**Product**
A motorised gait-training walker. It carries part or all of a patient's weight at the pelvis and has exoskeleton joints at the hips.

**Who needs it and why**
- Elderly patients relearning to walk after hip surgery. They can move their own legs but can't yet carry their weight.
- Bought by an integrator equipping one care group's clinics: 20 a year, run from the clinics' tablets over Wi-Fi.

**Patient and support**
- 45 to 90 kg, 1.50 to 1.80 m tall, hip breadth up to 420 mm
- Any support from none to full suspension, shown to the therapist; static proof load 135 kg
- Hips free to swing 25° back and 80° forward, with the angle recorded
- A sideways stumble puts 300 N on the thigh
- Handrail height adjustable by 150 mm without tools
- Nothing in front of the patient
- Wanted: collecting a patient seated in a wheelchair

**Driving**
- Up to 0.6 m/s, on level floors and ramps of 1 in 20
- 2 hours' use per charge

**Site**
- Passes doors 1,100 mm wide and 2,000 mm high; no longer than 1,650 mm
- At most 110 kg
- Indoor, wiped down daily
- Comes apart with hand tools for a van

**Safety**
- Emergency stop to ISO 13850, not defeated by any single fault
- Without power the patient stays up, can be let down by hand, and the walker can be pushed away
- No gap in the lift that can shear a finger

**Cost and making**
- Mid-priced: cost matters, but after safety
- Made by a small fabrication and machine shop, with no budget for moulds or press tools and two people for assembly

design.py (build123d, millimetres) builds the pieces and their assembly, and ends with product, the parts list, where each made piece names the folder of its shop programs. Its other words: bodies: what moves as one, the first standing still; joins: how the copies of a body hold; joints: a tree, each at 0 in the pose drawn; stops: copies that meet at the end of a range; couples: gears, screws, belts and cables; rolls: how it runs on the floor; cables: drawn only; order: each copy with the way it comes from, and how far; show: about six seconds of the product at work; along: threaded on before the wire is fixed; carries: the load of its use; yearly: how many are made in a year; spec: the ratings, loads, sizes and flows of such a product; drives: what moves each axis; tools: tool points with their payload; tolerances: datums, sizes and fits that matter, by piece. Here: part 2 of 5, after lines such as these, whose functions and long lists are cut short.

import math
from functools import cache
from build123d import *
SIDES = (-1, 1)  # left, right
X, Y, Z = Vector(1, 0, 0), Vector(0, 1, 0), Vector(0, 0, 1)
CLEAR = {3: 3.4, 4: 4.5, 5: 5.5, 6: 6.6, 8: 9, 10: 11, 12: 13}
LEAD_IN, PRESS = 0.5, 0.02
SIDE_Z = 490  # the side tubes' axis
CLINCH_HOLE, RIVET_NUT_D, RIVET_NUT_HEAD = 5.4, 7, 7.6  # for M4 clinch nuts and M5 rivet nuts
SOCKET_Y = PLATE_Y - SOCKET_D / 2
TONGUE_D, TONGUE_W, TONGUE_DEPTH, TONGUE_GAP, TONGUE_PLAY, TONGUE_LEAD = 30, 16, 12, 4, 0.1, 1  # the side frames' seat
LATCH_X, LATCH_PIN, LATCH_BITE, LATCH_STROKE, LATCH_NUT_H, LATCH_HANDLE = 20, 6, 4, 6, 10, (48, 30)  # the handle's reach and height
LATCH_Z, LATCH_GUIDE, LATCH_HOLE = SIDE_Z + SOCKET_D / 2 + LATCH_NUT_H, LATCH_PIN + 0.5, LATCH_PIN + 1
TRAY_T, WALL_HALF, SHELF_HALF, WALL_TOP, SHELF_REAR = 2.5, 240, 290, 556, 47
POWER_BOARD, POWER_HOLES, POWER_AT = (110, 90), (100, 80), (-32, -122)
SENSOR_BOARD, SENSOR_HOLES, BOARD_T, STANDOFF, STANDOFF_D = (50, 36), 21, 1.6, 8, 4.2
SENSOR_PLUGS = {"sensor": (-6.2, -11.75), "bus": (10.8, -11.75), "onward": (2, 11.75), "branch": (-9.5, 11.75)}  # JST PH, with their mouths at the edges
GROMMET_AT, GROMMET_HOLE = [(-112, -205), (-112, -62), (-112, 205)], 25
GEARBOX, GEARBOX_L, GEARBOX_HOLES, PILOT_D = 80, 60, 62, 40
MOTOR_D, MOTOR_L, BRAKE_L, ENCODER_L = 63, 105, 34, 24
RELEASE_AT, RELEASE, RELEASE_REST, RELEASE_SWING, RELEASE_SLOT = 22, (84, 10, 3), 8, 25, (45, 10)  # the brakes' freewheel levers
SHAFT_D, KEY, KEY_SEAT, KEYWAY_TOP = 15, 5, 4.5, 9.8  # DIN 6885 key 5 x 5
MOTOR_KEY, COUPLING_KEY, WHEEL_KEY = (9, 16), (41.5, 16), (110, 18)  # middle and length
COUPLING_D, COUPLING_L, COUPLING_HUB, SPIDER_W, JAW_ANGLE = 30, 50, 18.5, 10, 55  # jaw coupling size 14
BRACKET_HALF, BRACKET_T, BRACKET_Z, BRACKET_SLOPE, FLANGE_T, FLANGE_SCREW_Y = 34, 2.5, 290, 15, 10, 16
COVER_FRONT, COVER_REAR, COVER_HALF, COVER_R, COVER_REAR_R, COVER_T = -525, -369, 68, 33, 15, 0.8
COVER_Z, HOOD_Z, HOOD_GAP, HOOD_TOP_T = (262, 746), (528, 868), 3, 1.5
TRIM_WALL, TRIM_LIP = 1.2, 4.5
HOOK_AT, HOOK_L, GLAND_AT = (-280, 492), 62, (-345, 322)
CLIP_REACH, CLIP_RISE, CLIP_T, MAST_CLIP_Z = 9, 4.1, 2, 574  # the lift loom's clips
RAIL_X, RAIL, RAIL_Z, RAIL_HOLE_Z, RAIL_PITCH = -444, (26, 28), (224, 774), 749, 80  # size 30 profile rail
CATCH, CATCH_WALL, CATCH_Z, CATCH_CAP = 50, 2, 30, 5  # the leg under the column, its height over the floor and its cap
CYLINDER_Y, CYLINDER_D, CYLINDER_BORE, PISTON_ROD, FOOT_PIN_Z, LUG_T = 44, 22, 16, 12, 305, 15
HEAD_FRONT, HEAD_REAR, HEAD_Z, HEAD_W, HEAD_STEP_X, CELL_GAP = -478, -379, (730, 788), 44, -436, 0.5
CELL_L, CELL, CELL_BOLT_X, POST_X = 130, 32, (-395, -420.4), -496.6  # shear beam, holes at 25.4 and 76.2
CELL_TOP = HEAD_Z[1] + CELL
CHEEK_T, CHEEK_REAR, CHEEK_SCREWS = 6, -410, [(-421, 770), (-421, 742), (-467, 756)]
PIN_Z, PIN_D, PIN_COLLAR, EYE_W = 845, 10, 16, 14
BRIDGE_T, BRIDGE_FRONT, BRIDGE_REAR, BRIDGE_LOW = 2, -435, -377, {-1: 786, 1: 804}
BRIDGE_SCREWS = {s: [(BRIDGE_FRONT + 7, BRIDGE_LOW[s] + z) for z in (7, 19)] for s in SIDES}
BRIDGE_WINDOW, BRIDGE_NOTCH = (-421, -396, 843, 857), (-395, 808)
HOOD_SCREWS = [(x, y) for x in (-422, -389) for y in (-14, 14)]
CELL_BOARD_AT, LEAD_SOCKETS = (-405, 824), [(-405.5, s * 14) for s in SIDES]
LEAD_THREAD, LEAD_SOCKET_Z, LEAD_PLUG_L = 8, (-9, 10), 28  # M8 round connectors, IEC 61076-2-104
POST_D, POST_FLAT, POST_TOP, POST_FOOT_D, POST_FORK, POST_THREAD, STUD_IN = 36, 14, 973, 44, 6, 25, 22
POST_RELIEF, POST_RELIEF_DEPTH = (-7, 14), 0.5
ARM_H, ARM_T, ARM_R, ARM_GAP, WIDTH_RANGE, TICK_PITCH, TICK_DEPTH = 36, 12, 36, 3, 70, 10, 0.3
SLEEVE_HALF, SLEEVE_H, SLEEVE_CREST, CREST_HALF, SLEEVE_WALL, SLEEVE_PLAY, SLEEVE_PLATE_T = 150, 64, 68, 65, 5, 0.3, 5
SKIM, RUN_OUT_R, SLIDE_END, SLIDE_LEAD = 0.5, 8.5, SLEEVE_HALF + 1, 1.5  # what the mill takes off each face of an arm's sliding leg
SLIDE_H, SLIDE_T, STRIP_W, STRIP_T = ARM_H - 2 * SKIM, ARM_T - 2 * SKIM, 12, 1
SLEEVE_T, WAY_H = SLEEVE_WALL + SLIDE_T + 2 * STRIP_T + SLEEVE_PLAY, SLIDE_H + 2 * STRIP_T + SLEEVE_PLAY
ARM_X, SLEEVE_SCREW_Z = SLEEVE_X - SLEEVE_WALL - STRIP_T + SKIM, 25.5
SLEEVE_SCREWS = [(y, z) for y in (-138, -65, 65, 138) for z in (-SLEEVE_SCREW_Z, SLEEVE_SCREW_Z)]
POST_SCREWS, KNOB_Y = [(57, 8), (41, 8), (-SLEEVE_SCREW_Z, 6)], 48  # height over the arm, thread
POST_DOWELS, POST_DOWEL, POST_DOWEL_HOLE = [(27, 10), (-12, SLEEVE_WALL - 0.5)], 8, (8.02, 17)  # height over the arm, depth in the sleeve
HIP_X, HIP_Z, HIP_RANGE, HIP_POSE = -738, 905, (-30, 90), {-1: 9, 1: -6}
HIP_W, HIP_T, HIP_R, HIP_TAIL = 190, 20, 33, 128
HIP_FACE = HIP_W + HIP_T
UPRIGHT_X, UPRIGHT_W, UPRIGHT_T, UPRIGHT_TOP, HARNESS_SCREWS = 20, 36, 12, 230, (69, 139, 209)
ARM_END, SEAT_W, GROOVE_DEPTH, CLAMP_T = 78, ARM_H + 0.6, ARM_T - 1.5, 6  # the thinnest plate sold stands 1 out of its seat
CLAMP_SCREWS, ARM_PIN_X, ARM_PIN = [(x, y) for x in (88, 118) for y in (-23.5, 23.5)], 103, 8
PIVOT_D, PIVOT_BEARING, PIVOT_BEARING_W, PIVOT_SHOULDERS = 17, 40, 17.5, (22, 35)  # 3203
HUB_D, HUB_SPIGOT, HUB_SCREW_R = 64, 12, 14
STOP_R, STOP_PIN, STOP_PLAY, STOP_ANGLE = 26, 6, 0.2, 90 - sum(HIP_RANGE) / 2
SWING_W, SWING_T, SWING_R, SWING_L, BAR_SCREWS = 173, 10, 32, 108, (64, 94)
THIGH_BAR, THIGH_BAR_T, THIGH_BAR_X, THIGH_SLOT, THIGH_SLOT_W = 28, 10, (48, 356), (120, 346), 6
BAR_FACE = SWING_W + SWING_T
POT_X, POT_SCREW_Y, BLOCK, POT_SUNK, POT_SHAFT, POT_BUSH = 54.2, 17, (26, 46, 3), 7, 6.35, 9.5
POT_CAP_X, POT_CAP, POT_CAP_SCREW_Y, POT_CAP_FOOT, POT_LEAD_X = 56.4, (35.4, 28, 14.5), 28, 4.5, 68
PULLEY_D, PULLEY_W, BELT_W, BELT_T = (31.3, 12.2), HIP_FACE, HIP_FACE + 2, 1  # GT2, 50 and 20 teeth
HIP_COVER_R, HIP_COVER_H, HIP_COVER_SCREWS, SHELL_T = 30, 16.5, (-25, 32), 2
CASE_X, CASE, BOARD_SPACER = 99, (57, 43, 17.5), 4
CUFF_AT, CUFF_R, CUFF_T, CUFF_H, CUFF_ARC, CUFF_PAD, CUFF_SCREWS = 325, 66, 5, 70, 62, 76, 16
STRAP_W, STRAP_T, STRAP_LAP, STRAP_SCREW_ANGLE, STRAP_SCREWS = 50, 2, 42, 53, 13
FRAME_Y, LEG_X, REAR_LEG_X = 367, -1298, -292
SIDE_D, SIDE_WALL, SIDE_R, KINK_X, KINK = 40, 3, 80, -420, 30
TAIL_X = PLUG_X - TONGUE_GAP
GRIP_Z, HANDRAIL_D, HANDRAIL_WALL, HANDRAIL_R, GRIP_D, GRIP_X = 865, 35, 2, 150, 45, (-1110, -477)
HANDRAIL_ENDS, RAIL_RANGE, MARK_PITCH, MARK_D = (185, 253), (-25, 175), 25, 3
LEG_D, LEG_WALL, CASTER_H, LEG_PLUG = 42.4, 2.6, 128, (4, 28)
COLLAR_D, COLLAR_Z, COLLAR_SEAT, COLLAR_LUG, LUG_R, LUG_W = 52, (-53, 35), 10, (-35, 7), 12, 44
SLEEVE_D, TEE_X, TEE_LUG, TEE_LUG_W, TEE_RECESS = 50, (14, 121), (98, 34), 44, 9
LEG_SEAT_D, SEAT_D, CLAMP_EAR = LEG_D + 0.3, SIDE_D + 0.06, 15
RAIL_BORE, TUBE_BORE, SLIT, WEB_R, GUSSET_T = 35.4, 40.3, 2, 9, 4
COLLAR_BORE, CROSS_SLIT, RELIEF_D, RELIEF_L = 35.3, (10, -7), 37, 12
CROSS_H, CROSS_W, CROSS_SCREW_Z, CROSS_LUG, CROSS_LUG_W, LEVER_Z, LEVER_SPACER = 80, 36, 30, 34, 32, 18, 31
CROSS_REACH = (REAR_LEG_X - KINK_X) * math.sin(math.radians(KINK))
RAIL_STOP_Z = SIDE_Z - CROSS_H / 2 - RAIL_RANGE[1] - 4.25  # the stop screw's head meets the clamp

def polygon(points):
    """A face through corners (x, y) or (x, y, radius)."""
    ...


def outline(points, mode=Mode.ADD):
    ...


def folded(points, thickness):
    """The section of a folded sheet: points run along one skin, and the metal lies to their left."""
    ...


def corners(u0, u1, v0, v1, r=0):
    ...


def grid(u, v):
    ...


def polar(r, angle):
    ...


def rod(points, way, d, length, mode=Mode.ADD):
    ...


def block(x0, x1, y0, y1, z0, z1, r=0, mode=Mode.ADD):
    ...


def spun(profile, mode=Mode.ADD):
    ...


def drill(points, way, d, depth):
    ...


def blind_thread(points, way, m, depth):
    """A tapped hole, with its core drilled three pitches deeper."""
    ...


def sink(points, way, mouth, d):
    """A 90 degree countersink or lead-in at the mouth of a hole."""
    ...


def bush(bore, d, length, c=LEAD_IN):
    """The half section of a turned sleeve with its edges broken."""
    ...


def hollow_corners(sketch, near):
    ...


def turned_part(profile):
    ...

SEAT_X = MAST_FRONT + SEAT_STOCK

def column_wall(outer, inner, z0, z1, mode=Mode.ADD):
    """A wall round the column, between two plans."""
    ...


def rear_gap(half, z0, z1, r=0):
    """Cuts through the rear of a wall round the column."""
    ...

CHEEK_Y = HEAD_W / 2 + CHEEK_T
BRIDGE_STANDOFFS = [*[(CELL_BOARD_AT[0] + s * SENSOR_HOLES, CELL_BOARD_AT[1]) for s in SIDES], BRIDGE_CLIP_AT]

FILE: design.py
@cache
def make_hood_bridge():
    """Stands on the cheeks, and carries the hood, the load cell's board and the hip leads' sockets, whose tails pass through the window. The cell's lead passes the notch."""
    half, r = CHEEK_Y + BRIDGE_T, 2 * BRIDGE_T
    with BuildPart() as bridge:
        with BuildSketch(Plane.YZ.offset(BRIDGE_FRONT)):
            outline(folded([(half, BRIDGE_LOW[1]), (half, HOOD_Z[1], r), (-half, HOOD_Z[1], r), (-half, BRIDGE_LOW[-1])], BRIDGE_T))
        extrude(amount=BRIDGE_REAR - BRIDGE_FRONT)
        with BuildSketch(Plane.XZ):
            outline(corners(*BRIDGE_WINDOW, 4))
            outline(corners(BRIDGE_NOTCH[0], BRIDGE_REAR + 10, BRIDGE_LOW[-1] - 10, BRIDGE_NOTCH[1], 4))
        extrude(amount=half, mode=Mode.SUBTRACT)
        drill([(*p, HOOD_Z[1]) for p in LEAD_SOCKETS], -Z, LEAD_THREAD + 0.2, BRIDGE_T)
        for s in SIDES:
            drill([(x, s * half, z) for x, z in BRIDGE_SCREWS[s]], -s * Y, CLEAR[4], BRIDGE_T)
        drill([(x, -half, z) for x, z in BRIDGE_STANDOFFS], Y, STANDOFF_D, BRIDGE_T)
        drill([(*p, HOOD_Z[1]) for p in HOOD_SCREWS], -Z, CLINCH_HOLE, BRIDGE_T)
    return bridge.part


LEAD_HOOK = [(0, -BRACKET_T), (3.5, -BRACKET_T), (4, LEAD_IN - BRACKET_T), (4, 0), (6, 0), (6, HOOK_L - 4), (10, HOOK_L - 4), (10, HOOK_L - 1), (9, HOOK_L), (0, HOOK_L)]


@cache
def make_lead_hook():
    return turned_part(LEAD_HOOK)


# ---------------------------------------------------------------- lift head and yoke
RAIL_SOCKET, CORNER_DRILL = [size + 0.06 for size in RAIL], 8
SOCKET_CORNERS = [(RAIL_X + u, v) for u, v in grid(RAIL[0] - 4, RAIL[1] - 4)]


@cache
def make_rail_cap():
    """Rounds off the rail's lower end. Origin in the glued face."""
    with BuildPart() as cap:
        with BuildSketch():
            RectangleRounded(*RAIL, 4)
        extrude(amount=-4)
        fillet(cap.edges().group_by(Axis.Z)[0], 3)
    return cap.part


@cache
def make_lift_head():
    """Its socket takes the rail's top on all four sides, and so the yoke's pitch and roll. The step keeps the cell's live end free."""
    (low, top), (u, v) = HEAD_Z, RAIL_SOCKET
    with BuildPart() as head:
        with BuildSketch(Plane.XZ):
            outline([(HEAD_FRONT, low), (SEAT_X + 2, low), (HEAD_REAR, top - 26), (HEAD_REAR, top), (HEAD_STEP_X, top), (HEAD_STEP_X, top - CELL_GAP), (HEAD_FRONT, top - CELL_GAP)])
        extrude(amount=HEAD_W / 2, both=True)
        block(RAIL_X - u / 2, RAIL_X + u / 2, -v / 2, v / 2, low, RAIL_Z[1], mode=Mode.SUBTRACT)
        drill([(*p, low) for p in SOCKET_CORNERS], Z, CORNER_DRILL, RAIL_Z[1] - low)
        blind_thread([(x, 0, top) for x in CELL_BOLT_X], -Z, 12, 21)
        for s in SIDES:
            blind_thread([(x, s * HEAD_W / 2, z) for x, z in CHEEK_SCREWS], -s * Y, 6, 8)
        drill([(RAIL_X, 0, RAIL_HOLE_Z)], X, 14, HEAD_REAR - RAIL_X)
        drill([(RAIL_X, 0, RAIL_HOLE_Z)], -X, 8, RAIL_X - HEAD_FRONT)
    return head.part


def cheek(outer):
    """y is up; outer is the side of z that is countersunk."""
    with BuildPart() as plate:
        with BuildSketch():
            outline([(HEAD_FRONT, HEAD_Z[0], 4), (CHEEK_REAR, HEAD_Z[0], 4), (CHEEK_REAR, HEAD_Z[1], 30), (RAIL_X + 12, PIN_Z + 15, 14), (RAIL_X - 12, PIN_Z + 15, 14), (HEAD_FRONT, HEAD_Z[1], 30)])
        extrude(amount=CHEEK_T)
        drill([(RAIL_X, PIN_Z)], Z, PIN_D + 0.02, CHEEK_T)
        drill(BRIDGE_SCREWS[-outer], Z, 4, CHEEK_T)
        drill(CHEEK_SCREWS, Z, CLEAR[6], CHEEK_T)
        sink([(*p, CHEEK_T * (outer > 0)) for p in CHEEK_SCREWS], -outer * Z, 2.24 * 6, CLEAR[6])
    return plate.part


@cache
def make_left_cheek():
    return cheek(1)


@cache
def make_right_cheek():
    return cheek(-1)


PIN_END = CYLINDER_Y + EYE_W / 2 + 0.3
PIN_HALF = [(PIN_COLLAR / 2, HEAD_W / 2 - 0.1), (PIN_D / 2 - 0.01, HEAD_W / 2 - 0.1), (PIN_D / 2 - 0.01, PIN_END - LEAD_IN), (PIN_D / 2 - LEAD_IN, PIN_END), (0, PIN_END)]
CROSS_PIN = [(r, -z) for r, z in PIN_HALF[::-1]] + PIN_HALF


@cache
def make_cross_pin():
    with BuildPart() as pin:
        with BuildSketch(Plane.XZ):
            outline(CROSS_PIN)
        revolve(axis=Axis.Z)
        for s in SIDES:
            blind_thread([(0, 0, s * PIN_END)], -s * Z, 5, 11)
    return pin.part


PIN_SPACER = bush(PIN_D + 0.2, 14, CYLINDER_Y - EYE_W / 2 - CHEEK_Y - 0.1, 0.3)


@cache
def make_pin_spacer():
    return turned_part(PIN_SPACER)


POST_L, POST_SLOT, POST_LEDGE = POST_TOP - CELL_TOP, CELL + 0.2, HIP_Z - CELL_TOP - SLEEVE_H / 2 - 0.2
YOKE_POST = [(0, -POST_FORK), (POST_FOOT_D / 2 - LEAD_IN, -POST_FORK), (POST_FOOT_D / 2, LEAD_IN - POST_FORK), (POST_FOOT_D / 2, 8), (POST_D / 2, 12),
             (POST_D / 2, POST_L - 2), (POST_D / 2 - 2, POST_L), (0, POST_L)]


@cache
def make_yoke_post():
    """Origin where it stands on the load cell, which its foot straddles so that the yoke can't turn; the sleeve is dowelled and screwed to its flat.

    It bears on a toe and a heel only, so that the stud's 50 kN keep the joint shut to 480 N m; a 90 kg patient makes 195, the relief valve allows 300.
    """
    arm = HIP_Z - CELL_TOP
    with BuildPart() as post:
        with BuildSketch(Plane.XZ):
            outline(YOKE_POST)
        revolve(axis=Axis.Z)
        block(-POST_FOOT_D, POST_FOOT_D, -POST_SLOT / 2, POST_SLOT / 2, -POST_FORK, 0, mode=Mode.SUBTRACT)
        block(*POST_RELIEF, -POST_SLOT / 2, POST_SLOT / 2, 0, POST_RELIEF_DEPTH, 2.2, Mode.SUBTRACT)
        blind_thread([(0, 0, 0)], Z, 12, POST_THREAD)
        block(-POST_D, -POST_FLAT, -POST_D, POST_D, POST_LEDGE, POST_L, mode=Mode.SUBTRACT)
        for z, m in POST_SCREWS:
            blind_thread([(-POST_FLAT, 0, arm + z)], X, m, 20)
        (d, depth), pins = POST_DOWEL_HOLE, [(-POST_FLAT, 0, arm + z) for z, _ in POST_DOWELS]
        drill(pins, X, d, depth)
        drill(pins, X, round(d - 0.2, 1), depth + 1.5)
    return post.part


SLEEVE_EDGE = [(SLEEVE_HALF, -SLEEVE_H / 2, 4), (SLEEVE_HALF, SLEEVE_H / 2, 4), (CREST_HALF, SLEEVE_H / 2, 30), (POST_D / 2, SLEEVE_CREST, 12)]


@cache
def make_yoke_sleeve():
    """Origin in its rear face; y is up. The slots' ends stop the arms.

    Two dowels take the roll of 45 kg on one hip, 118 N m, with 3 kN each; either upper screw alone takes the pitch of 193 N m, with 2.6 kN.
    """
    with BuildPart() as sleeve:
        with BuildSketch():
            outline(SLEEVE_EDGE + [(-p[0], *p[1:]) for p in SLEEVE_EDGE[::-1]])
            with Locations(*[(s * (KNOB_Y + WIDTH_RANGE / 2), 0) for s in SIDES]):
                SlotOverall(WIDTH_RANGE + 8.1, 8.6, mode=Mode.SUBTRACT)
        extrude(amount=SLEEVE_T)
        block(-SLEEVE_HALF, SLEEVE_HALF, -WAY_H / 2, WAY_H / 2, SLEEVE_WALL, SLEEVE_T, mode=Mode.SUBTRACT)
        drill(SLEEVE_SCREWS, Z, 6, SLEEVE_T)
        for z, m in POST_SCREWS:
            drill([(0, z)], Z, CLEAR[m], SLEEVE_T)
        drill([(0, z) for z, _ in POST_DOWELS], Z, POST_DOWEL - PRESS, SLEEVE_T)
    return sleeve.part


@cache
def make_sleeve_plate():
    with BuildPart() as plate:
        with BuildSketch():
            RectangleRounded(2 * SLEEVE_HALF, SLEEVE_H, 4)
        extrude(amount=SLEEVE_PLATE_T)
        drill([*SLEEVE_SCREWS, (0, POST_SCREWS[-1][0])], Z, CLEAR[6], SLEEVE_PLATE_T)
    return plate.part


ARM_Y, ARM_L = HIP_W + GROOVE_DEPTH, ARM_X - HIP_X - ARM_END
TICKS = [SLEEVE_HALF - k for k in range(0, WIDTH_RANGE + 1, TICK_PITCH)]


@cache
def bent_arm():
    """A yoke arm as it is cut and bent."""
    with BuildPart() as arm:
        with BuildSketch():
            outline(folded([(0, ARM_GAP), (0, ARM_Y, ARM_R + ARM_T), (-ARM_L, ARM_Y)], ARM_T))
        extrude(amount=ARM_H / 2, both=True)
        chamfer(arm.edges().filter_by(Axis.X).group_by(Axis.Y)[0], SLIDE_LEAD)
    return arm.part


@cache
def make_yoke_arm():
    """Its sliding leg is milled all round, whatever the plate's thickness. The ticks on its edges are read at the sleeve's mouth. Half a 90 kg patient twists it to 133 MPa."""
    with BuildPart() as arm:
        add(bent_arm())
        with BuildSketch():
            for s in SIDES:
                face = (s * SLIDE_T - ARM_T) / 2
                outline([(face - s * (SLIDE_LEAD - SKIM), ARM_GAP), (face, ARM_GAP + SLIDE_LEAD - SKIM), (face, SLIDE_END + RUN_OUT_R, RUN_OUT_R),
                         (face + s * 2 * RUN_OUT_R, SLIDE_END + RUN_OUT_R), (face + s * 2 * RUN_OUT_R, ARM_GAP)])
        extrude(amount=ARM_H, both=True, mode=Mode.SUBTRACT)
        with BuildSketch(Plane.YZ):
            for s in SIDES:
                outline(corners(0, SLIDE_END, *sorted((s * SLIDE_H / 2, s * ARM_H))))
                for y in TICKS:
                    outline([(y - 2 * TICK_DEPTH, s * (SLIDE_H / 2 + TICK_DEPTH)), (y, s * (SLIDE_H / 2 - TICK_DEPTH)), (y + 2 * TICK_DEPTH, s * (SLIDE_H / 2 + TICK_DEPTH))])
        extrude(amount=2 * ARM_T, both=True, mode=Mode.SUBTRACT)
        drill([(0, KNOB_Y, 0)], -X, 8, ARM_T)
        drill([(HIP_X + ARM_PIN_X - ARM_X, ARM_Y, 0)], -Y, ARM_PIN + 0.1, ARM_T)
    return arm.part


# ---------------------------------------------------------------- hips
@cache
def make_left_hip_plate():
    """Origin on the hip axis, in the inner face; y is up. It houses the pivot and rises to the harness."""
    front, rear = UPRIGHT_X - UPRIGHT_W / 2, UPRIGHT_X + UPRIGHT_W / 2
    with BuildPart() as plate:
        with BuildSketch() as sketch:
            Circle(HIP_R)
            outline([(0, -HIP_R), (HIP_TAIL, -HIP_R, 8), (HIP_TAIL, HIP_R, 8), (rear + 6, HIP_R, 12), (rear, UPRIGHT_TOP, 14), (front, UPRIGHT_TOP, 14), (front - 8, 0)])
            fillet(hollow_corners(sketch, [(front - 7, HIP_R)]), 12)
        extrude(amount=HIP_T)
        block(-HIP_R, HIP_TAIL, HIP_R + 15, UPRIGHT_TOP, 0, HIP_T - UPRIGHT_T, mode=Mode.SUBTRACT)
        block(ARM_END - 6, HIP_TAIL + 10, -SEAT_W / 2, SEAT_W / 2, 0, GROOVE_DEPTH, 5.5, Mode.SUBTRACT)  # seat of the yoke arm
        drill([(ARM_PIN_X, 0)], Z, ARM_PIN - PRESS, HIP_T)  # for the pin that keeps the plate on the arm
        drill([polar(STOP_R, STOP_ANGLE)], Z, STOP_PIN - PRESS, HIP_T)  # for the stop pin
        with BuildSketch():
            with Locations((POT_X, 0)):
                RectangleRounded(BLOCK[0] + 4.6, BLOCK[1] + 0.6, 5.3)  # the sensor block slides in here
        extrude(amount=POT_SUNK, mode=Mode.SUBTRACT)
        with BuildSketch():
            with Locations((POT_X, 0)):
                SlotOverall(24, 20)
        extrude(amount=HIP_T, mode=Mode.SUBTRACT)
        drill([(0, 0)], Z, PIVOT_SHOULDERS[1], HIP_T)
        drill([(0, 0, HIP_T)], -Z, PIVOT_BEARING - PRESS, PIVOT_BEARING_W)
        sink([(0, 0, HIP_T)], -Z, PIVOT_BEARING + 0.6, PIVOT_BEARING - PRESS)
        drill([(UPRIGHT_X, y) for y in HARNESS_SCREWS], Z, CLEAR[6], HIP_T)
        drill(CLAMP_SCREWS, Z, 5, HIP_T)
        drill([*[(POT_X, s * POT_SCREW_Y) for s in SIDES], *[(CASE_X + s * SENSOR_HOLES, 0) for s in SIDES]], Z, 3, HIP_T)
        blind_thread([(POT_CAP_X, s * POT_CAP_SCREW_Y, 0) for s in SIDES], Z, 3, 7)
        blind_thread([(x, 0, HIP_T) for x in HIP_COVER_SCREWS], -Z, 3, 8)
    return plate.part


@cache
def make_right_hip_plate():
    with BuildPart() as plate:
        add(make_left_hip_plate())
        mirror(about=Plane.XZ, mode=Mode.REPLACE)
    return plate.part


@cache
def make_arm_clamp():
    with BuildPart() as clamp:
        with BuildSketch():
            outline(corners(ARM_END, HIP_TAIL, 2 - HIP_R, HIP_R - 2, 8))
        extrude(amount=CLAMP_T)
        drill(CLAMP_SCREWS, Z, CLEAR[5], CLAMP_T)
    return clamp.part


HUB_SCREWS = [polar(HUB_SCREW_R, a) for a in (45, 135, 225, 315)]
HUB_FLANGE, HUB_SEAT, HUB_END, HUB_FLAT = 5, PULLEY_W - BAR_FACE - 0.3, PULLEY_W - BAR_FACE + 8.5, 3.3
JOURNAL_R, SPIGOT_R, HUB_SHOULDER = PIVOT_D / 2 - 0.01, HUB_SPIGOT / 2 - 0.05, HIP_FACE - PIVOT_BEARING_W - BAR_FACE
PIVOT_HUB = [(0, -5), (SPIGOT_R - LEAD_IN, -5), (SPIGOT_R, LEAD_IN - 5), (SPIGOT_R, 0), (HUB_D / 2 - LEAD_IN, 0), (HUB_D / 2, LEAD_IN), (HUB_D / 2, HUB_FLANGE - LEAD_IN),
             (HUB_D / 2 - LEAD_IN, HUB_FLANGE), (PIVOT_SHOULDERS[0] / 2, HUB_FLANGE), (PIVOT_SHOULDERS[0] / 2, HUB_SHOULDER), (JOURNAL_R, HUB_SHOULDER), (JOURNAL_R, HUB_SEAT - LEAD_IN),
             (JOURNAL_R - LEAD_IN, HUB_SEAT), (3.98, HUB_SEAT), (3.98, HUB_END - LEAD_IN), (3.5, HUB_END), (0, HUB_END)]


@cache
def make_pivot_hub():
    """The hip's shaft, with a bolt circle for the swing plate and a flat for the pulley, which clamps the bearing. The ends of the flange's slot stop the swing."""
    half = (HIP_RANGE[1] - HIP_RANGE[0]) / 2 - math.degrees((STOP_PLAY - 0.05) / STOP_R)
    with BuildPart() as hub:
        with BuildSketch(Plane.XZ):
            outline(PIVOT_HUB)
        revolve(axis=Axis.Z)
        block(HUB_FLAT, 5, -5, 5, HUB_SEAT, HUB_END, mode=Mode.SUBTRACT)
        with BuildSketch():
            SlotArc(Edge.make_circle(STOP_R, start_angle=180 - half, end_angle=180 + half), STOP_PIN + 2 * STOP_PLAY)
        extrude(amount=HUB_FLANGE, mode=Mode.SUBTRACT)
        drill(HUB_SCREWS, Z, 4, HUB_FLANGE)
        blind_thread([(0, 0, HUB_END)], -Z, 4, 9)
    return hub.part


@cache
def make_swing_plate():
    """x runs down the thigh."""
    with BuildPart() as plate:
        with BuildSketch() as sketch:
            Circle(SWING_R)
            outline([(0, -SWING_R + 6), (SWING_L, -18, 8), (SWING_L, 18, 8), (0, SWING_R - 6)])
            fillet(hollow_corners(sketch, [(21, s * 24) for s in SIDES]), 20)
        extrude(amount=SWING_T)
        drill([(0, 0)], Z, HUB_SPIGOT, SWING_T)
        drill([(x, 0) for x in BAR_SCREWS], Z, 5, SWING_T)
        drill(HUB_SCREWS, Z, CLEAR[4], SWING_T)
        sink(HUB_SCREWS, Z, 2.24 * 4, CLEAR[4])
    return plate.part


@cache
def make_thigh_bar():
    """A side step bends it the flat way: 300 N at the cuff make 185 MPa, an everyday 100 N make 62."""
    with BuildPart() as bar:
        with BuildSketch():
            outline(corners(*THIGH_BAR_X, -THIGH_BAR / 2, THIGH_BAR / 2, 10))
            outline(corners(*THIGH_SLOT, -THIGH_SLOT_W / 2, THIGH_SLOT_W / 2, THIGH_SLOT_W / 2), Mode.SUBTRACT)
        extrude(amount=THIGH_BAR_T)
        drill([(x, 0) for x in BAR_SCREWS], Z, CLEAR[5], THIGH_BAR_T)
    return bar.part


@cache
def make_sensor_block():
    """Carries the potentiometer; its slots set the belt's tension."""
    with BuildPart() as plate:
        with BuildSketch():
            RectangleRounded(*BLOCK[:2], 5)
            Circle(POT_BUSH / 2 + 0.1, mode=Mode.SUBTRACT)
            with Locations(*[(0, s * POT_SCREW_Y) for s in SIDES]):
                SlotOverall(CLEAR[3] + 4, CLEAR[3], mode=Mode.SUBTRACT)
        extrude(amount=BLOCK[2])
    return plate.part


@cache
def make_sensor_cap():
    """Shuts the potentiometer off from the patient, no prouder than the swing plate; the groove in its foot grips the lead."""
    u, v, h = POT_CAP
    with BuildPart() as cap:
        with BuildSketch():
            RectangleRounded(u, v, 10)
        extrude(amount=h)
        with BuildSketch():
            RectangleRounded(u + 3, 2 * POT_CAP_SCREW_Y + 9, 8)
        extrude(amount=POT_CAP_FOOT)
        fillet(cap.edges().group_by(Axis.Z)[-1], 3)
        block(SHELL_T - u / 2, u / 2 - SHELL_T, SHELL_T - v / 2, v / 2 - SHELL_T, 0, h - SHELL_T, 10 - SHELL_T, Mode.SUBTRACT)
        block(POT_LEAD_X - POT_CAP_X - 1.5, POT_LEAD_X - POT_CAP_X + 1.5, -HIP_R, HIP_R, 0, 2.8, mode=Mode.SUBTRACT)
        drill([(0, s * POT_CAP_SCREW_Y) for s in SIDES], Z, CLEAR[3], POT_CAP_FOOT)
    return cap.part


def hip_cover_plan(shrink):
    Circle(HIP_COVER_R - shrink)
    outline([(0, -22 + shrink), (POT_X + 14 - shrink, -13 + shrink, 11 - shrink), (POT_X + 14 - shrink, 13 - shrink, 11 - shrink), (0, 22 - shrink)])


@cache
def make_hip_cover():
    """The round cap over the pivot, with a tail over the belt; its inner wall keeps the bearing's outer ring."""
    tail = HIP_COVER_H - 3
    with BuildPart() as cover:
        with BuildSketch():
            hip_cover_plan(0)
        extrude(amount=tail)
        spun([(0, 0), (HIP_COVER_R, 0), (HIP_COVER_R, HIP_COVER_H, 3), (0, HIP_COVER_H)])
        with BuildSketch():
            hip_cover_plan(SHELL_T)
        extrude(amount=tail - SHELL_T, mode=Mode.SUBTRACT)
        drill([(0, 0)], Z, 2 * (HIP_COVER_R - SHELL_T - 1), HIP_COVER_H - SHELL_T)
        with BuildSketch():
            ring_sector(PIVOT_BEARING / 2 - 1.8, PIVOT_BEARING / 2 + 1.4, 75, 285)
        extrude(amount=HIP_COVER_H - SHELL_T)
        rod([(x, 0) for x in HIP_COVER_SCREWS], Z, 8.6, tail + 2)
        drill([(x, 0) for x in HIP_COVER_SCREWS], Z, CLEAR[3], HIP_COVER_H)
        drill([(x, 0, 10) for x in HIP_COVER_SCREWS], Z, 6.2, HIP_COVER_H)
        drill([(0, 0)], Z, 9, HIP_COVER_H)
    return cover.part


TIE_POSTS, TIE_POST, TIE_Z = [SENSOR_PLUGS[name][0] for name in ("sensor", "bus")], (5, 9, 4), BOARD_SPACER + BOARD_T + 4.6


@cache
def make_board_case():
    """Its two pillars press the board on its spacers; the leads come in through the notch, each tied to a post."""
    (u, v, h), seat = CASE, BOARD_SPACER + BOARD_T
    with BuildPart() as case:
        with BuildSketch(Plane.XY.offset(0.5)):
            RectangleRounded(u, v, 4)
        extrude(amount=h - 0.5)
        fillet(case.edges().group_by(Axis.Z)[-1], 2)
        block(SHELL_T - u / 2, u / 2 - SHELL_T, SHELL_T - v / 2, v / 2 - SHELL_T, 0, h - SHELL_T, 2, Mode.SUBTRACT)
        block(-18, 18, -v, 0, 0, seat + 7, mode=Mode.SUBTRACT)
        for x in TIE_POSTS:
            (w, length, t), root = TIE_POST, SHELL_T - v / 2
            block(x - w / 2, x + w / 2, root - length, root, TIE_Z, TIE_Z + t)
            block(x - w / 2 - 1.5, x + w / 2 + 1.5, root - length - 2, root - length, TIE_Z, TIE_Z + t)
        rod([(s * SENSOR_HOLES, 0, seat) for s in SIDES], Z, 7, h - seat)
        drill([(s * SENSOR_HOLES, 0) for s in SIDES], Z, CLEAR[3], h)
    return case.part


def ring_sector(r0, r1, a0, a1):
    add(Face(Wire([Edge.make_three_point_arc(polar(r1, a0), polar(r1, (a0 + a1) / 2), polar(r1, a1)), Edge.make_line(polar(r1, a1), polar(r0, a1)),
                   Edge.make_three_point_arc(polar(r0, a1), polar(r0, (a0 + a1) / 2), polar(r0, a0)), Edge.make_line(polar(r0, a0), polar(r1, a0))])))


STRAP_HOLES = [(a * STRAP_SCREW_ANGLE, b * STRAP_SCREWS) for a in SIDES for b in SIDES]


@cache
def make_thigh_cuff():
    """About the thigh's axis; the bar lies between the ribs of the pad on +x."""
    with BuildPart() as cuff:
        with BuildSketch():
            ring_sector(CUFF_R, CUFF_R + CUFF_T, -CUFF_ARC, CUFF_ARC)
        extrude(amount=CUFF_H / 2, both=True)
        fillet(cuff.edges().filter_by(GeomType.LINE).filter_by(lambda e: abs(e.length - CUFF_T) < 0.01), 8)
        with BuildSketch():
            outline([(CUFF_R - 4, -27), (CUFF_PAD + 3, -19, 2), (CUFF_PAD + 3, 19, 2), (CUFF_R - 4, 27)])
            outline(corners(CUFF_PAD, CUFF_PAD + 5, -THIGH_BAR / 2 - 0.3, THIGH_BAR / 2 + 0.3), Mode.SUBTRACT)
            Circle(CUFF_R + 1, mode=Mode.SUBTRACT)
        extrude(amount=CUFF_H / 2 - 6, both=True)
        drill([(CUFF_PAD, 0, s * CUFF_SCREWS) for s in SIDES], -X, 6, 8)
        for angle, z in STRAP_HOLES:
            drill([(*polar(CUFF_R - 1, angle), z)], Vector(*polar(1, angle)), 5, CUFF_T + 2)
    return cuff.part


# ---------------------------------------------------------------- side frames
KINK_RUN = (FRAME_Y - SOCKET_Y) / math.tan(math.radians(KINK))
SIDE_PATH = [(COLLAR_D / 2, 0, 0), (KINK_X - LEG_X, 0, 0), (KINK_X - LEG_X + KINK_RUN, FRAME_Y - SOCKET_Y, 0), (TAIL_X - LEG_X, FRAME_Y - SOCKET_Y, 0)]
HANDRAIL_PATH = [(0, 0, HANDRAIL_ENDS[0]), (0, 0, GRIP_Z), (REAR_LEG_X - LEG_X, 0, GRIP_Z), (REAR_LEG_X - LEG_X, 0, HANDRAIL_ENDS[1])]
MARKS = [SIDE_Z + CROSS_H / 2 - k for k in range(RAIL_RANGE[0], RAIL_RANGE[1] + 1, MARK_PITCH)]


def bent_tube(path, d, wall, r):
    with BuildPart() as tube:
        with BuildLine():
            FilletPolyline(*path, radius=r)
        with BuildSketch(Plane(path[0], z_dir=Vector(path[1]) - Vector(path[0]))):
            Circle(d / 2)
            Circle(d / 2 - wall, mode=Mode.SUBTRACT)
        sweep()
    return tube.part


@cache
def make_side_tube():
    """Origin on the front leg's axis. The latch drops into the hole in its tail."""
    with BuildPart() as tube:
        add(bent_tube(SIDE_PATH, SIDE_D, SIDE_WALL, SIDE_R))
        drill([(LATCH_X - LEG_X, FRAME_Y - SOCKET_Y, -SIDE_D / 2)], Z, LATCH_HOLE, SIDE_D)
    return tube.part


TUBE_PLUG_L, TUBE_PLUG_R, PLUG_CLEAR_L = 30, SIDE_D / 2 - SIDE_WALL - 0.05, 14
TUBE_PLUG = [(6, 0), (TUBE_PLUG_R - 1, 0), (TUBE_PLUG_R, 1), (TUBE_PLUG_R, TUBE_PLUG_L - 1), (TUBE_PLUG_R - 1, TUBE_PLUG_L), (CLEAR[10] / 2, TUBE_PLUG_L),
             (CLEAR[10] / 2, TUBE_PLUG_L - PLUG_CLEAR_L), (5, TUBE_PLUG_L - PLUG_CLEAR_L - 0.3), (5, 1)]


@cache
def make_tube_plug():
    """The floor of its slot is drawn on to the socket's tongue. The thread lies so deep that the draw screw reaches it only once the tongue has entered."""
    flank = [(TONGUE_W / 2 + TONGUE_LEAD, TUBE_PLUG_L), (TONGUE_W / 2, TUBE_PLUG_L - TONGUE_LEAD), (TONGUE_W / 2, TUBE_PLUG_L - TONGUE_DEPTH)]
    with BuildPart() as plug:
        with BuildSketch(Plane.XZ):
            outline(TUBE_PLUG)
        revolve(axis=Axis.Z)
        with BuildSketch(Plane.YZ):
            outline(flank + [(-y, z) for y, z in flank[::-1]])
        extrude(amount=SIDE_D, both=True, mode=Mode.SUBTRACT)
    return plug.part


@cache
def make_handrail():
    """Of drawn tube, 35 h11; its legs are set parallel in a jig, and it gauges the two clamps' places on the side tube."""
    with BuildPart() as rail:
        add(bent_tube(HANDRAIL_PATH, HANDRAIL_D, HANDRAIL_WALL, HANDRAIL_R))
        back = HANDRAIL_PATH[-1][0] + HANDRAIL_D / 2
        drill([(back, 0, z) for z in MARKS], -X, MARK_D, 2 * HANDRAIL_WALL)  # height marks
        drill([(back, 0, RAIL_STOP_Z)], -X, CLEAR[5], 2 * HANDRAIL_WALL)
    return rail.part


RAIL_PLUG_R = HANDRAIL_D / 2 - HANDRAIL_WALL - 0.15
RAIL_PLUG = [(0, -3), (HANDRAIL_D / 2 - 1.5, -3), (HANDRAIL_D / 2, -1.5), (HANDRAIL_D / 2, 0), (RAIL_PLUG_R, 0), (RAIL_PLUG_R, 27), (RAIL_PLUG_R - 1, 28), (0, 28)]


@cache
def make_rail_plug():
    with BuildPart() as plug:
        with BuildSketch(Plane.XZ):
            outline(RAIL_PLUG)
        revolve(axis=Axis.Z)
        drill([(RAIL_PLUG_R, 0, RAIL_STOP_Z - HANDRAIL_ENDS[1])], -X, 5, 2 * RAIL_PLUG_R)
    return plug.part


LEG_Z = CASTER_H + LEG_PLUG[0]
LEG_L = SIDE_Z + COLLAR_Z[0] + COLLAR_SEAT - LEG_Z


@cache
def make_front_leg():
    with BuildPart() as leg:
        with BuildSketch():
            Circle(LEG_D / 2)
            Circle(LEG_D / 2 - LEG_WALL, mode=Mode.SUBTRACT)
        extrude(amount=LEG_L)
    return leg.part


LEG_PLUG_R = LEG_D / 2 - LEG_WALL - 0.15
LEG_PLUG_PROFILE = [(7, -LEG_PLUG[0]), (LEG_D / 2 - LEAD_IN, -LEG_PLUG[0]), (LEG_D / 2, LEAD_IN - LEG_PLUG[0]), (LEG_D / 2, 0), (LEG_PLUG_R, 0), (LEG_PLUG_R, LEG_PLUG[1] - 1),
                    (LEG_PLUG_R - 1, LEG_PLUG[1]), (6, LEG_PLUG[1]), (6, 1 - LEG_PLUG[0])]


@cache
def make_leg_plug():
    """Takes the caster's M12 stem, and is the handrail's lower stop."""
    return turned_part(LEG_PLUG_PROFILE)


def leg_collar(side):
    """The upright half of the front clamp, welded to the leg on a mandrel; the lever is on the outer side.

    It is slit through its lug, and across under it, so that the weld doesn't hold it open. Only the band above the cross slit guides the rail.
    """
    (x, z), (slit_x, slit_z) = COLLAR_LUG, CROSS_SLIT
    with BuildPart() as collar:
        with BuildSketch(Plane.XY.offset(z - LUG_R)) as plan:
            Circle(COLLAR_D / 2)
            outline(corners(x - LUG_R, 0, -LUG_W / 2, LUG_W / 2))
            fillet(hollow_corners(plan, [(-14, s * LUG_W / 2, z - LUG_R) for s in SIDES]), WEB_R)
        extrude(amount=2 * LUG_R)
        with BuildSketch(Plane.XZ):
            outline(corners(x - LUG_R, COLLAR_D, z - LUG_R, z + LUG_R, LUG_R))
        extrude(amount=COLLAR_D, both=True, mode=Mode.INTERSECT)
        rod([(0, 0, COLLAR_Z[0])], Z, COLLAR_D, COLLAR_Z[1] - COLLAR_Z[0])
        drill([(0, 0, COLLAR_Z[0])], Z, COLLAR_BORE, COLLAR_Z[1] - COLLAR_Z[0])
        sink([(0, 0, COLLAR_Z[1])], -Z, COLLAR_BORE + 2, COLLAR_BORE)
        drill([(0, 0, COLLAR_Z[0])], Z, RELIEF_D, slit_z - COLLAR_Z[0])
        block(-COLLAR_D, slit_x, -COLLAR_D, COLLAR_D, slit_z - SLIT / 2, slit_z + SLIT / 2, mode=Mode.SUBTRACT)
        drill([(0, 0, COLLAR_Z[0])], Z, LEG_SEAT_D, COLLAR_SEAT)
        block(x - LUG_R, 0, -SLIT / 2, SLIT / 2, *COLLAR_Z, mode=Mode.SUBTRACT)
        drill([(x, 0, z)], side * Y, CLEAR[8], LUG_W / 2)
        drill([(x, 0, z)], -side * Y, 8, LUG_W / 2)
    return collar.part


@cache
def make_left_leg_collar():
    return leg_collar(-1)


@cache
def make_right_leg_collar():
    return leg_collar(1)


@cache
def make_tube_socket():
    """The level half of the front clamp, coped to the collar and slit through the lug on top."""
    x, z = TEE_LUG
    with BuildPart() as socket:
        with BuildSketch(Plane.YZ.offset(x - LUG_R)) as section:
            Circle(SLEEVE_D / 2)
            outline(corners(-TEE_LUG_W / 2, TEE_LUG_W / 2, 0, z + LUG_R))
            fillet(section.vertices().filter_by(lambda v: abs(abs(v.X) - TEE_LUG_W / 2) < 0.01 and 5 < v.Y < 20), WEB_R)
        extrude(amount=2 * LUG_R)
        with BuildSketch(Plane.XZ):
            outline(corners(x - LUG_R, x + LUG_R, -SLEEVE_D, z + LUG_R, LUG_R))
        extrude(amount=SLEEVE_D, both=True, mode=Mode.INTERSECT)
        rod([(TEE_X[0], 0, 0)], X, SLEEVE_D, TEE_X[1] - TEE_X[0])
        drill([(TEE_X[0], 0, 0)], X, TUBE_BORE, TEE_X[1] - TEE_X[0])
        sink([(TEE_X[1], 0, 0)], -X, TUBE_BORE + 2, TUBE_BORE)
        drill([(0, 0, -SLEEVE_D)], Z, COLLAR_D, 2 * SLEEVE_D)
        block(*TEE_X, -SLIT / 2, SLIT / 2, 0, z + LUG_R, mode=Mode.SUBTRACT)
        drill([(x, 0, z)], -Y, CLEAR[8], TEE_LUG_W / 2)
        drill([(x, -TEE_LUG_W / 2, z)], Y, 14, TEE_RECESS)
        drill([(x, 0, z)], Y, 8, TEE_LUG_W / 2)
    return socket.part


@cache
def make_leg_gusset():
    """y is up."""
    with BuildPart() as gusset:
        with BuildSketch():
            outline([(COLLAR_D / 2, -SLEEVE_D / 2), (COLLAR_D / 2, COLLAR_Z[0]), (LEG_D / 2, COLLAR_Z[0]), (LEG_D / 2, -170), (90, -115, 50), (105, -SLEEVE_D / 2)])
            with Locations((42, -62)):
                Circle(2.5, mode=Mode.SUBTRACT)
        extrude(amount=GUSSET_T)
    return gusset.part

@cache
def make_rear_clamp():
    """Origin on the side tube's axis, which runs along x; the handrail's leg stands on +y."""
    lug = CROSS_REACH - CROSS_LUG_W / 2
    with BuildPart() as clamp:
        with BuildSketch() as plan:
            outline(corners(-CROSS_W / 2, CROSS_W / 2, SLIT / 2, CROSS_REACH))
            outline([(-CROSS_LUG - LUG_R, lug, 3), (0, lug), (0, lug + CROSS_LUG_W), (-CROSS_LUG - LUG_R, lug + CROSS_LUG_W, 3)])
            with Locations((0, CROSS_REACH)):
                Circle(SLEEVE_D / 2)
            fillet(hollow_corners(plan, [(CROSS_W / 2, CROSS_REACH - 17), (-19, lug + CROSS_LUG_W)]), WEB_R)
            outline(corners(-CROSS_W / 2 - WEB_R, 0, lug - WEB_R, lug + 1))
            with Locations((-CROSS_W / 2 - WEB_R, lug - WEB_R)):
                Circle(WEB_R, mode=Mode.SUBTRACT)
            with Locations((0, CROSS_REACH)):
                Circle(RAIL_BORE / 2, mode=Mode.SUBTRACT)
            outline(corners(-CROSS_LUG - LUG_R, 0, CROSS_REACH - SLIT / 2, CROSS_REACH + SLIT / 2), Mode.SUBTRACT)
        extrude(amount=CROSS_H / 2, both=True)
        for s in SIDES:
            drill([(0, CROSS_REACH, s * CROSS_H / 2)], -s * Z, RELIEF_D, RELIEF_L)  # lets the leg stand a little out of true
            sink([(0, CROSS_REACH, s * CROSS_H / 2)], -s * Z, RELIEF_D + 1, RELIEF_D)
        drill([(-CROSS_W, 0, 0)], X, SEAT_D, 2 * CROSS_W)
        blind_thread([(0, SLIT / 2, s * CROSS_SCREW_Z) for s in SIDES], Y, 8, 20)
        drill([(-CROSS_LUG, CROSS_REACH, s * LEVER_Z) for s in SIDES], Y, CLEAR[8], CROSS_LUG_W)
        drill([(-CROSS_LUG, CROSS_REACH, s * LEVER_Z) for s in SIDES], -Y, 8, CROSS_LUG_W / 2)
    return clamp.part


@cache
def make_clamp_cap():
    with BuildPart() as cap:
        with BuildSketch(Plane.YZ) as section:
            Circle(SLEEVE_D / 2)
            outline(corners(-CLAMP_EAR, CLAMP_EAR, -CROSS_H / 2, CROSS_H / 2, 4))
            fillet(section.vertices().filter_by(lambda v: v.X < 0 and abs(v.Y) < CROSS_SCREW_Z and abs(v.X + CLAMP_EAR) < 0.01), 5.5)
            outline(corners(-SLIT / 2, CROSS_H, -CROSS_H, CROSS_H), Mode.SUBTRACT)
            Circle(SEAT_D / 2, mode=Mode.SUBTRACT)
        extrude(amount=CROSS_W / 2, both=True)
        drill([(0, 0, s * CROSS_SCREW_Z) for s in SIDES], -Y, CLEAR[8], CLAMP_EAR)
    return cap.part


LEVER_SLEEVE = bush(8.5, 18, LEVER_SPACER)


@cache
def make_lever_spacer():
    """Sets the upper lever out, so that it swings past the lower."""
    return turned_part(LEVER_SLEEVE)


# ---------------------------------------------------------------- boards
def bare_board(size, holes):
    with BuildPart() as board:
        with BuildSketch():
            RectangleRounded(*size, 2)
            with Locations(*holes):
                Circle(1.6, mode=Mode.SUBTRACT)
        extrude(amount=BOARD_T)
    return board.part


@cache
def make_sensor_board():
    """A CAN node that reads a potentiometer, an encoder or the load cell's bridge."""
    return bare_board(SENSOR_BOARD, [(s * SENSOR_HOLES, 0) for s in SIDES])


@cache
def make_power_board():
    """Branch fuses, precharge, and the relay that lets the contactor close once the drive rail is charged."""
    return bare_board(POWER_BOARD, grid(*POWER_HOLES))


# ---------------------------------------------------------------- standard parts
def hexagon(flats, z0, z1, mode=Mode.ADD):
    extrude(Pos(0, 0, z0) * polygon([polar(flats / math.sqrt(3), a) for a in range(0, 360, 60)]), amount=z1 - z0, dir=Z, mode=mode)


@cache
def screw(standard, m, length):
    tip = min(0.12 * m, 0.6)
    shank = [(0, -length), (m / 2 - tip, -length), (m / 2, tip - length)]
    with BuildPart() as part:
        if standard == "ISO4762":
            r, top, key = {3: 2.75, 4: 3.5, 5: 4.25, 6: 5, 8: 6.5, 10: 8, 12: 9}[m], m, {3: 2.5, 4: 3, 5: 4, 6: 5, 8: 6, 10: 8, 12: 10}[m]
            spun([*shank, (m / 2, 0), (r, 0), (r, 0.9 * m), (r - 0.1 * m, m), (0, m)])
        elif standard == "ISO7380":
            r, top, key = {3: 2.85, 4: 3.8, 5: 4.75, 6: 5.25}[m], 0.55 * m, {3: 2, 4: 2.5, 5: 3, 6: 4}[m]
            spun([*shank, (m / 2, 0), (r, 0), (r, 0.3 * top, 0.2 * top), (0.55 * r, top, 0.5 * top), (0, top)])
        elif standard == "ISO10642":
            top, key = 0, {4: 2.5, 6: 4}[m]
            spun([*shank, (m / 2, -0.62 * m), (1.12 * m, 0), (0, 0)])
        else:
            top, key = 0, m / 2
            spun([*shank, (m / 2, 0), (0, 0)])
        if standard != "ROD":
            hexagon(key, top - 0.45 * m, top, Mode.SUBTRACT)
    return part.part


@cache
def ring(bore, d, length):
    return turned_part(corners(bore / 2, d / 2, 0, length))


@cache
def nut(m, flats, height):
    with BuildPart() as part:
        hexagon(flats, 0, height)
        drill([(0, 0)], Z, m, height)
    return part.part


def bent_rod(path, d, r):
    with BuildPart() as part:
        with BuildLine():
            FilletPolyline(*path, radius=r)
        with BuildSketch(Plane(path[0], z_dir=Vector(path[1]) - Vector(path[0]))):
            Circle(d / 2)
        sweep()
    return part.part


@cache
def wing_nut():
    with BuildPart() as part:
        spun([(0, 0), (6, 0), (5, 7.8), (0, 7.8)])
        for s in SIDES:
            extrude(Plane.XZ * polygon([(s * 4, 2.8), (s * 15, 9, 2), (s * 15, 15.6, 3), (s * 8, 15.6, 2), (s * 4, 7.8)]), amount=1.2, both=True)
        drill([(0, 0)], Z, 6, 16)
    return part.part


@cache
def clinch_nut():
    return turned_part([(2, -0.9), (CLINCH_HOLE / 2, -0.9), (CLINCH_HOLE / 2, 0), (3.95, 0), (3.95, 2), (2, 2)])


@cache
def dowel(d, length):
    return turned_part([(0, 0), (d / 2 - 0.6, 0), (d / 2, 0.6), (d / 2, length - 0.6), (d / 2 - 0.6, length), (0, length)])


@cache
def insert(m, length):
    return turned_part(corners(m / 2, m / 2 + 0.5, -length, 0))


@cache
def key(length):
    with BuildPart() as part:
        block(-length / 2, length / 2, -KEY / 2, KEY / 2, 0, KEY, KEY / 2)
    return part.part


@cache
def bearing_ring(bore, d, width):
    return turned_part(bush(bore, d, width, 0.3))


@cache
def slide_strip():
    """Origin in its steel back; it lies along x."""
    with BuildPart() as part:
        block(-SLEEVE_HALF, SLEEVE_HALF, -STRIP_W / 2, STRIP_W / 2, 0, STRIP_T)
    return part.part


@cache
def edge_trim(upper):
    """A rubber channel on a rim of the column cover."""
    rim, out = COVER_Z[upper], SIDES[upper]
    with BuildPart() as part:
        column_wall(TRIM_WALL, -COVER_T - TRIM_WALL, *sorted((rim - out * TRIM_LIP, rim + out * TRIM_WALL)))
        fillet(part.edges().group_by(Axis.Z)[-upper], TRIM_WALL)
        column_wall(0, -COVER_T, *COVER_Z, Mode.SUBTRACT)
        rear_gap(0.15 if upper else BRACKET_HALF + 2, rim - 10, rim + 10)
    return part.part


@cache
def tube_cap():
    """Closes the column's leg. Origin in the tube's end."""
    half, inner = CATCH / 2, CATCH / 2 - CATCH_WALL - 0.1
    with BuildPart() as part:
        block(-half, half, -half, half, -CATCH_CAP, 0, 2 * CATCH_WALL)
        fillet(part.edges().group_by(Axis.Z)[0], 3)
        block(-inner, inner, -inner, inner, 0, 12, CATCH_WALL)
    return part.part


@cache
def gland(m, dome, height):
    with BuildPart() as part:
        spun([(0, -8), (m / 2, -8), (m / 2, 5.5), (dome / 2, 5.5), (dome / 2, height, 4), (0, height)])
        hexagon(m + 3, 0, 3.5)
        drill([(0, 0, -8)], Z, 0.6 * m, height + 8)
    return part.part


@cache
def lead_socket():
    """Origin under its flange."""
    low, top = LEAD_SOCKET_Z
    with BuildPart() as part:
        spun([(0, low), (LEAD_THREAD / 2, low), (LEAD_THREAD / 2, 0), (5, 0), (5, top), (0, top)])
        hexagon(11, 0, 4)
        drill([(0, 0, top)], -Z, LEAD_THREAD, 7)
    return part.part


@cache
def lead_plug():
    """Moulded on its lead; origin at the socket's mouth."""
    return turned_part([(0, -5.5), (LEAD_THREAD / 2, -5.5), (LEAD_THREAD / 2, 0), (5, 0), (5, 8), (4.5, 8), (4.5, 18), (3, LEAD_PLUG_L), (0, LEAD_PLUG_L)])


@cache
def grommet():
    r = GROMMET_HOLE / 2
    return turned_part([(r - 2, -1.5), (r + 1, -1.5), (r + 1, 0), (r, 0), (r, TRAY_T), (r + 2.5, TRAY_T), (r + 2.5, TRAY_T + 2, 1.5), (r - 2, TRAY_T + 2)])


@cache
def rivet_nut():
    r, head = RIVET_NUT_D / 2, RIVET_NUT_HEAD / 2
    return turned_part([(2.5, -11), (r, -11), (r, r - head), (head, 0), (2.8, 0), (2.8, -5), (2.5, -5)])


@cache
def cable_clip():
    """Origin under its screw; the lead runs along y."""
    with BuildPart() as part:
        block(-4, CLIP_REACH, -5, 5, 0, CLIP_T)
        rod([(CLIP_REACH, -5, CLIP_RISE)], Y, 7.4, 10)
        drill([(CLIP_REACH, -5, CLIP_RISE)], Y, 5, 10)
        drill([(0, 0)], Z, CLEAR[3], CLIP_T)
    return part.part


@cache
def cable_tie():
    """Round a post and the lead under it; origin in the post's underside."""
    w, _, t = TIE_POST
    with BuildPart() as part:
        extrude(Plane.XZ * polygon(corners(-w / 2 - 1, w / 2 + 1, -5.1, t + 1, 1.5)), amount=1.25, both=True)
        block(-w / 2, w / 2, -2, 2, -4.1, t, mode=Mode.SUBTRACT)
    return part.part


@cache
def star_knob(m, stud, d):
    """DIN 6336, with a stud."""
    with BuildPart() as part:
        spun([(0, -stud), (m / 2 - 0.6, -stud), (m / 2, 0.6 - stud), (m / 2, 0), (m, 0), (m, 0.32 * d), (d / 2, 0.36 * d, 1.5), (d / 2, 0.64 * d, 3), (0, 0.64 * d)])
        drill([(*polar(0.56 * d, k * 360 / 7), 0.3 * d) for k in range(7)], Z, 0.3 * d, d)
    return part.part


@cache
def lever(stud, length):
    """An adjustable clamping lever with an M8 stud; the handle points along x."""
    with BuildPart() as part:
        spun([(0, -stud), (3.4, -stud), (4, 0.6 - stud), (4, 0), (9, 0), (9, 5), (12.5, 5), (13, 30, 6), (0, 30)])
        loft([Plane((x, 0, 19.5 + 0.22 * x), x_dir=Y, z_dir=X) * polygon(corners(-w / 2, w / 2, -t / 2, t / 2, 0.45 * t))
              for x, w, t in ((3, 21, 14), (length / 3, 17, 10), (2 * length / 3, 14, 8), (length - 6, 14, 8), (length, 8, 5))])
    return part.part


LATCH_COLLAR = (2, 4)


@cache
def latch_body():
    """Origin in the face that seats on its nut; the spring lies over the pin's collar."""
    with BuildPart() as part:
        spun([(0, 1 - LATCH_NUT_H), (5.4, 1 - LATCH_NUT_H), (6, 1.6 - LATCH_NUT_H), (6, 20), (5, 21), (0, 21)])
        hexagon(14, 0, 7)
        drill([(0, 0, -LATCH_NUT_H)], Z, LATCH_PIN + 0.06, 32)
        drill([(0, 0, LATCH_COLLAR[0])], Z, 9, LATCH_COLLAR[1] - LATCH_COLLAR[0] + LATCH_STROKE)
    return part.part


@cache
def latch_pin():
    """The side tube lifts it by the bevel on its front."""
    (reach, top), tip, r = LATCH_HANDLE, SIDE_Z + SIDE_D / 2 - LATCH_BITE - LATCH_Z, LATCH_PIN / 2
    with BuildPart() as part:
        add(bent_rod([(0, 0, tip), (0, 0, top), (reach, 0, top)], LATCH_PIN, LATCH_PIN))
        chamfer(part.edges().sort_by(Axis.X)[-1], 1)
        rod([(0, 0, LATCH_COLLAR[0])], Z, 8.8, LATCH_COLLAR[1] - LATCH_COLLAR[0])
        extrude(Plane.XZ * polygon([(r - 1, tip), (-r - 1, tip + 2 * r), (-r - 1, tip)]), amount=LATCH_PIN, both=True, mode=Mode.SUBTRACT)
    return part.part


# ---------------------------------------------------------------- bought units
@cache
def gearbox():
    """Origin in the mounting face."""
    with BuildPart() as part:
        block(-GEARBOX / 2, GEARBOX / 2, -GEARBOX / 2, GEARBOX / 2, -GEARBOX_L, 0, 5)
        spun([(0, 0), (PILOT_D / 2 - 0.01, 0), (PILOT_D / 2 - 0.01, 2.5), (PILOT_D / 2 - LEAD_IN, 3), (0, 3)])
        spun([(0, -GEARBOX_L), (0, -GEARBOX_L - MOTOR_L), (MOTOR_D / 2, -GEARBOX_L - MOTOR_L, 3), (MOTOR_D / 2, -GEARBOX_L)])
        block(MOTOR_D / 2 - 4, MOTOR_D / 2 + 8, -12, 12, -GEARBOX_L - MOTOR_L + 4, -GEARBOX_L - MOTOR_L + 26, 2)  # terminals
        drill([(0, 0, 3)], -Z, SHAFT_D + 0.06, 43.1)
        drill(grid(GEARBOX_HOLES, GEARBOX_HOLES), -Z, 6, 16)
    return part.part


@cache
def motor_brake():
    """Its release lever swings about z, between the ends of a window."""
    _, w, t = RELEASE
    with BuildPart() as part:
        spun([(0, 0), (0, -BRAKE_L), (28, -BRAKE_L, 2), (28, -10), (25, -10), (25, -8), (29, -8), (29, 0)])
        with BuildSketch(Plane.XY.offset(-RELEASE_AT)):
            Circle(24.5)
            for turn in (-RELEASE_SWING / 2, 0, RELEASE_SWING / 2):
                Rectangle(30, w, rotation=turn, align=(Align.MIN, Align.CENTER))
            Circle(20, mode=Mode.SUBTRACT)
        extrude(amount=t / 2 + 0.05, both=True, mode=Mode.SUBTRACT)
    return part.part


@cache
def brake_release():
    """A cam ring that lifts the brake's armature and stays past centre; the lever points along x."""
    length, w, t = RELEASE
    with BuildPart() as part:
        with BuildSketch():
            Circle(24)
            Rectangle(length - 5, w, align=(Align.MIN, Align.CENTER))
            Circle(20.05, mode=Mode.SUBTRACT)
        extrude(amount=t / 2, both=True)
        block(length - 22, length, -7, 7, -3.5, 3.5, 5)
    return part.part


def jaws(r0, r1, width, *angles):
    for angle in angles:
        ring_sector(r0, r1, angle - width / 2, angle + width / 2)


@cache
def coupling_hub():
    """Origin in its back; the keyway is on +x."""
    with BuildPart() as part:
        spun(bush(SHAFT_D + 0.02, COUPLING_D, COUPLING_HUB, 0.3))
        with BuildSketch(Plane.XY.offset(COUPLING_HUB - 1)):
            jaws(8.5, COUPLING_D / 2, JAW_ANGLE, 45, 225)
        extrude(amount=(COUPLING_L + SPIDER_W) / 2 - COUPLING_HUB + 1)
        block(0, KEYWAY_TOP, -KEY / 2, KEY / 2, 0, COUPLING_HUB, mode=Mode.SUBTRACT)
        drill([(COUPLING_D / 2, 0, MOTOR_KEY[0])], -X, 4, 6)
    return part.part
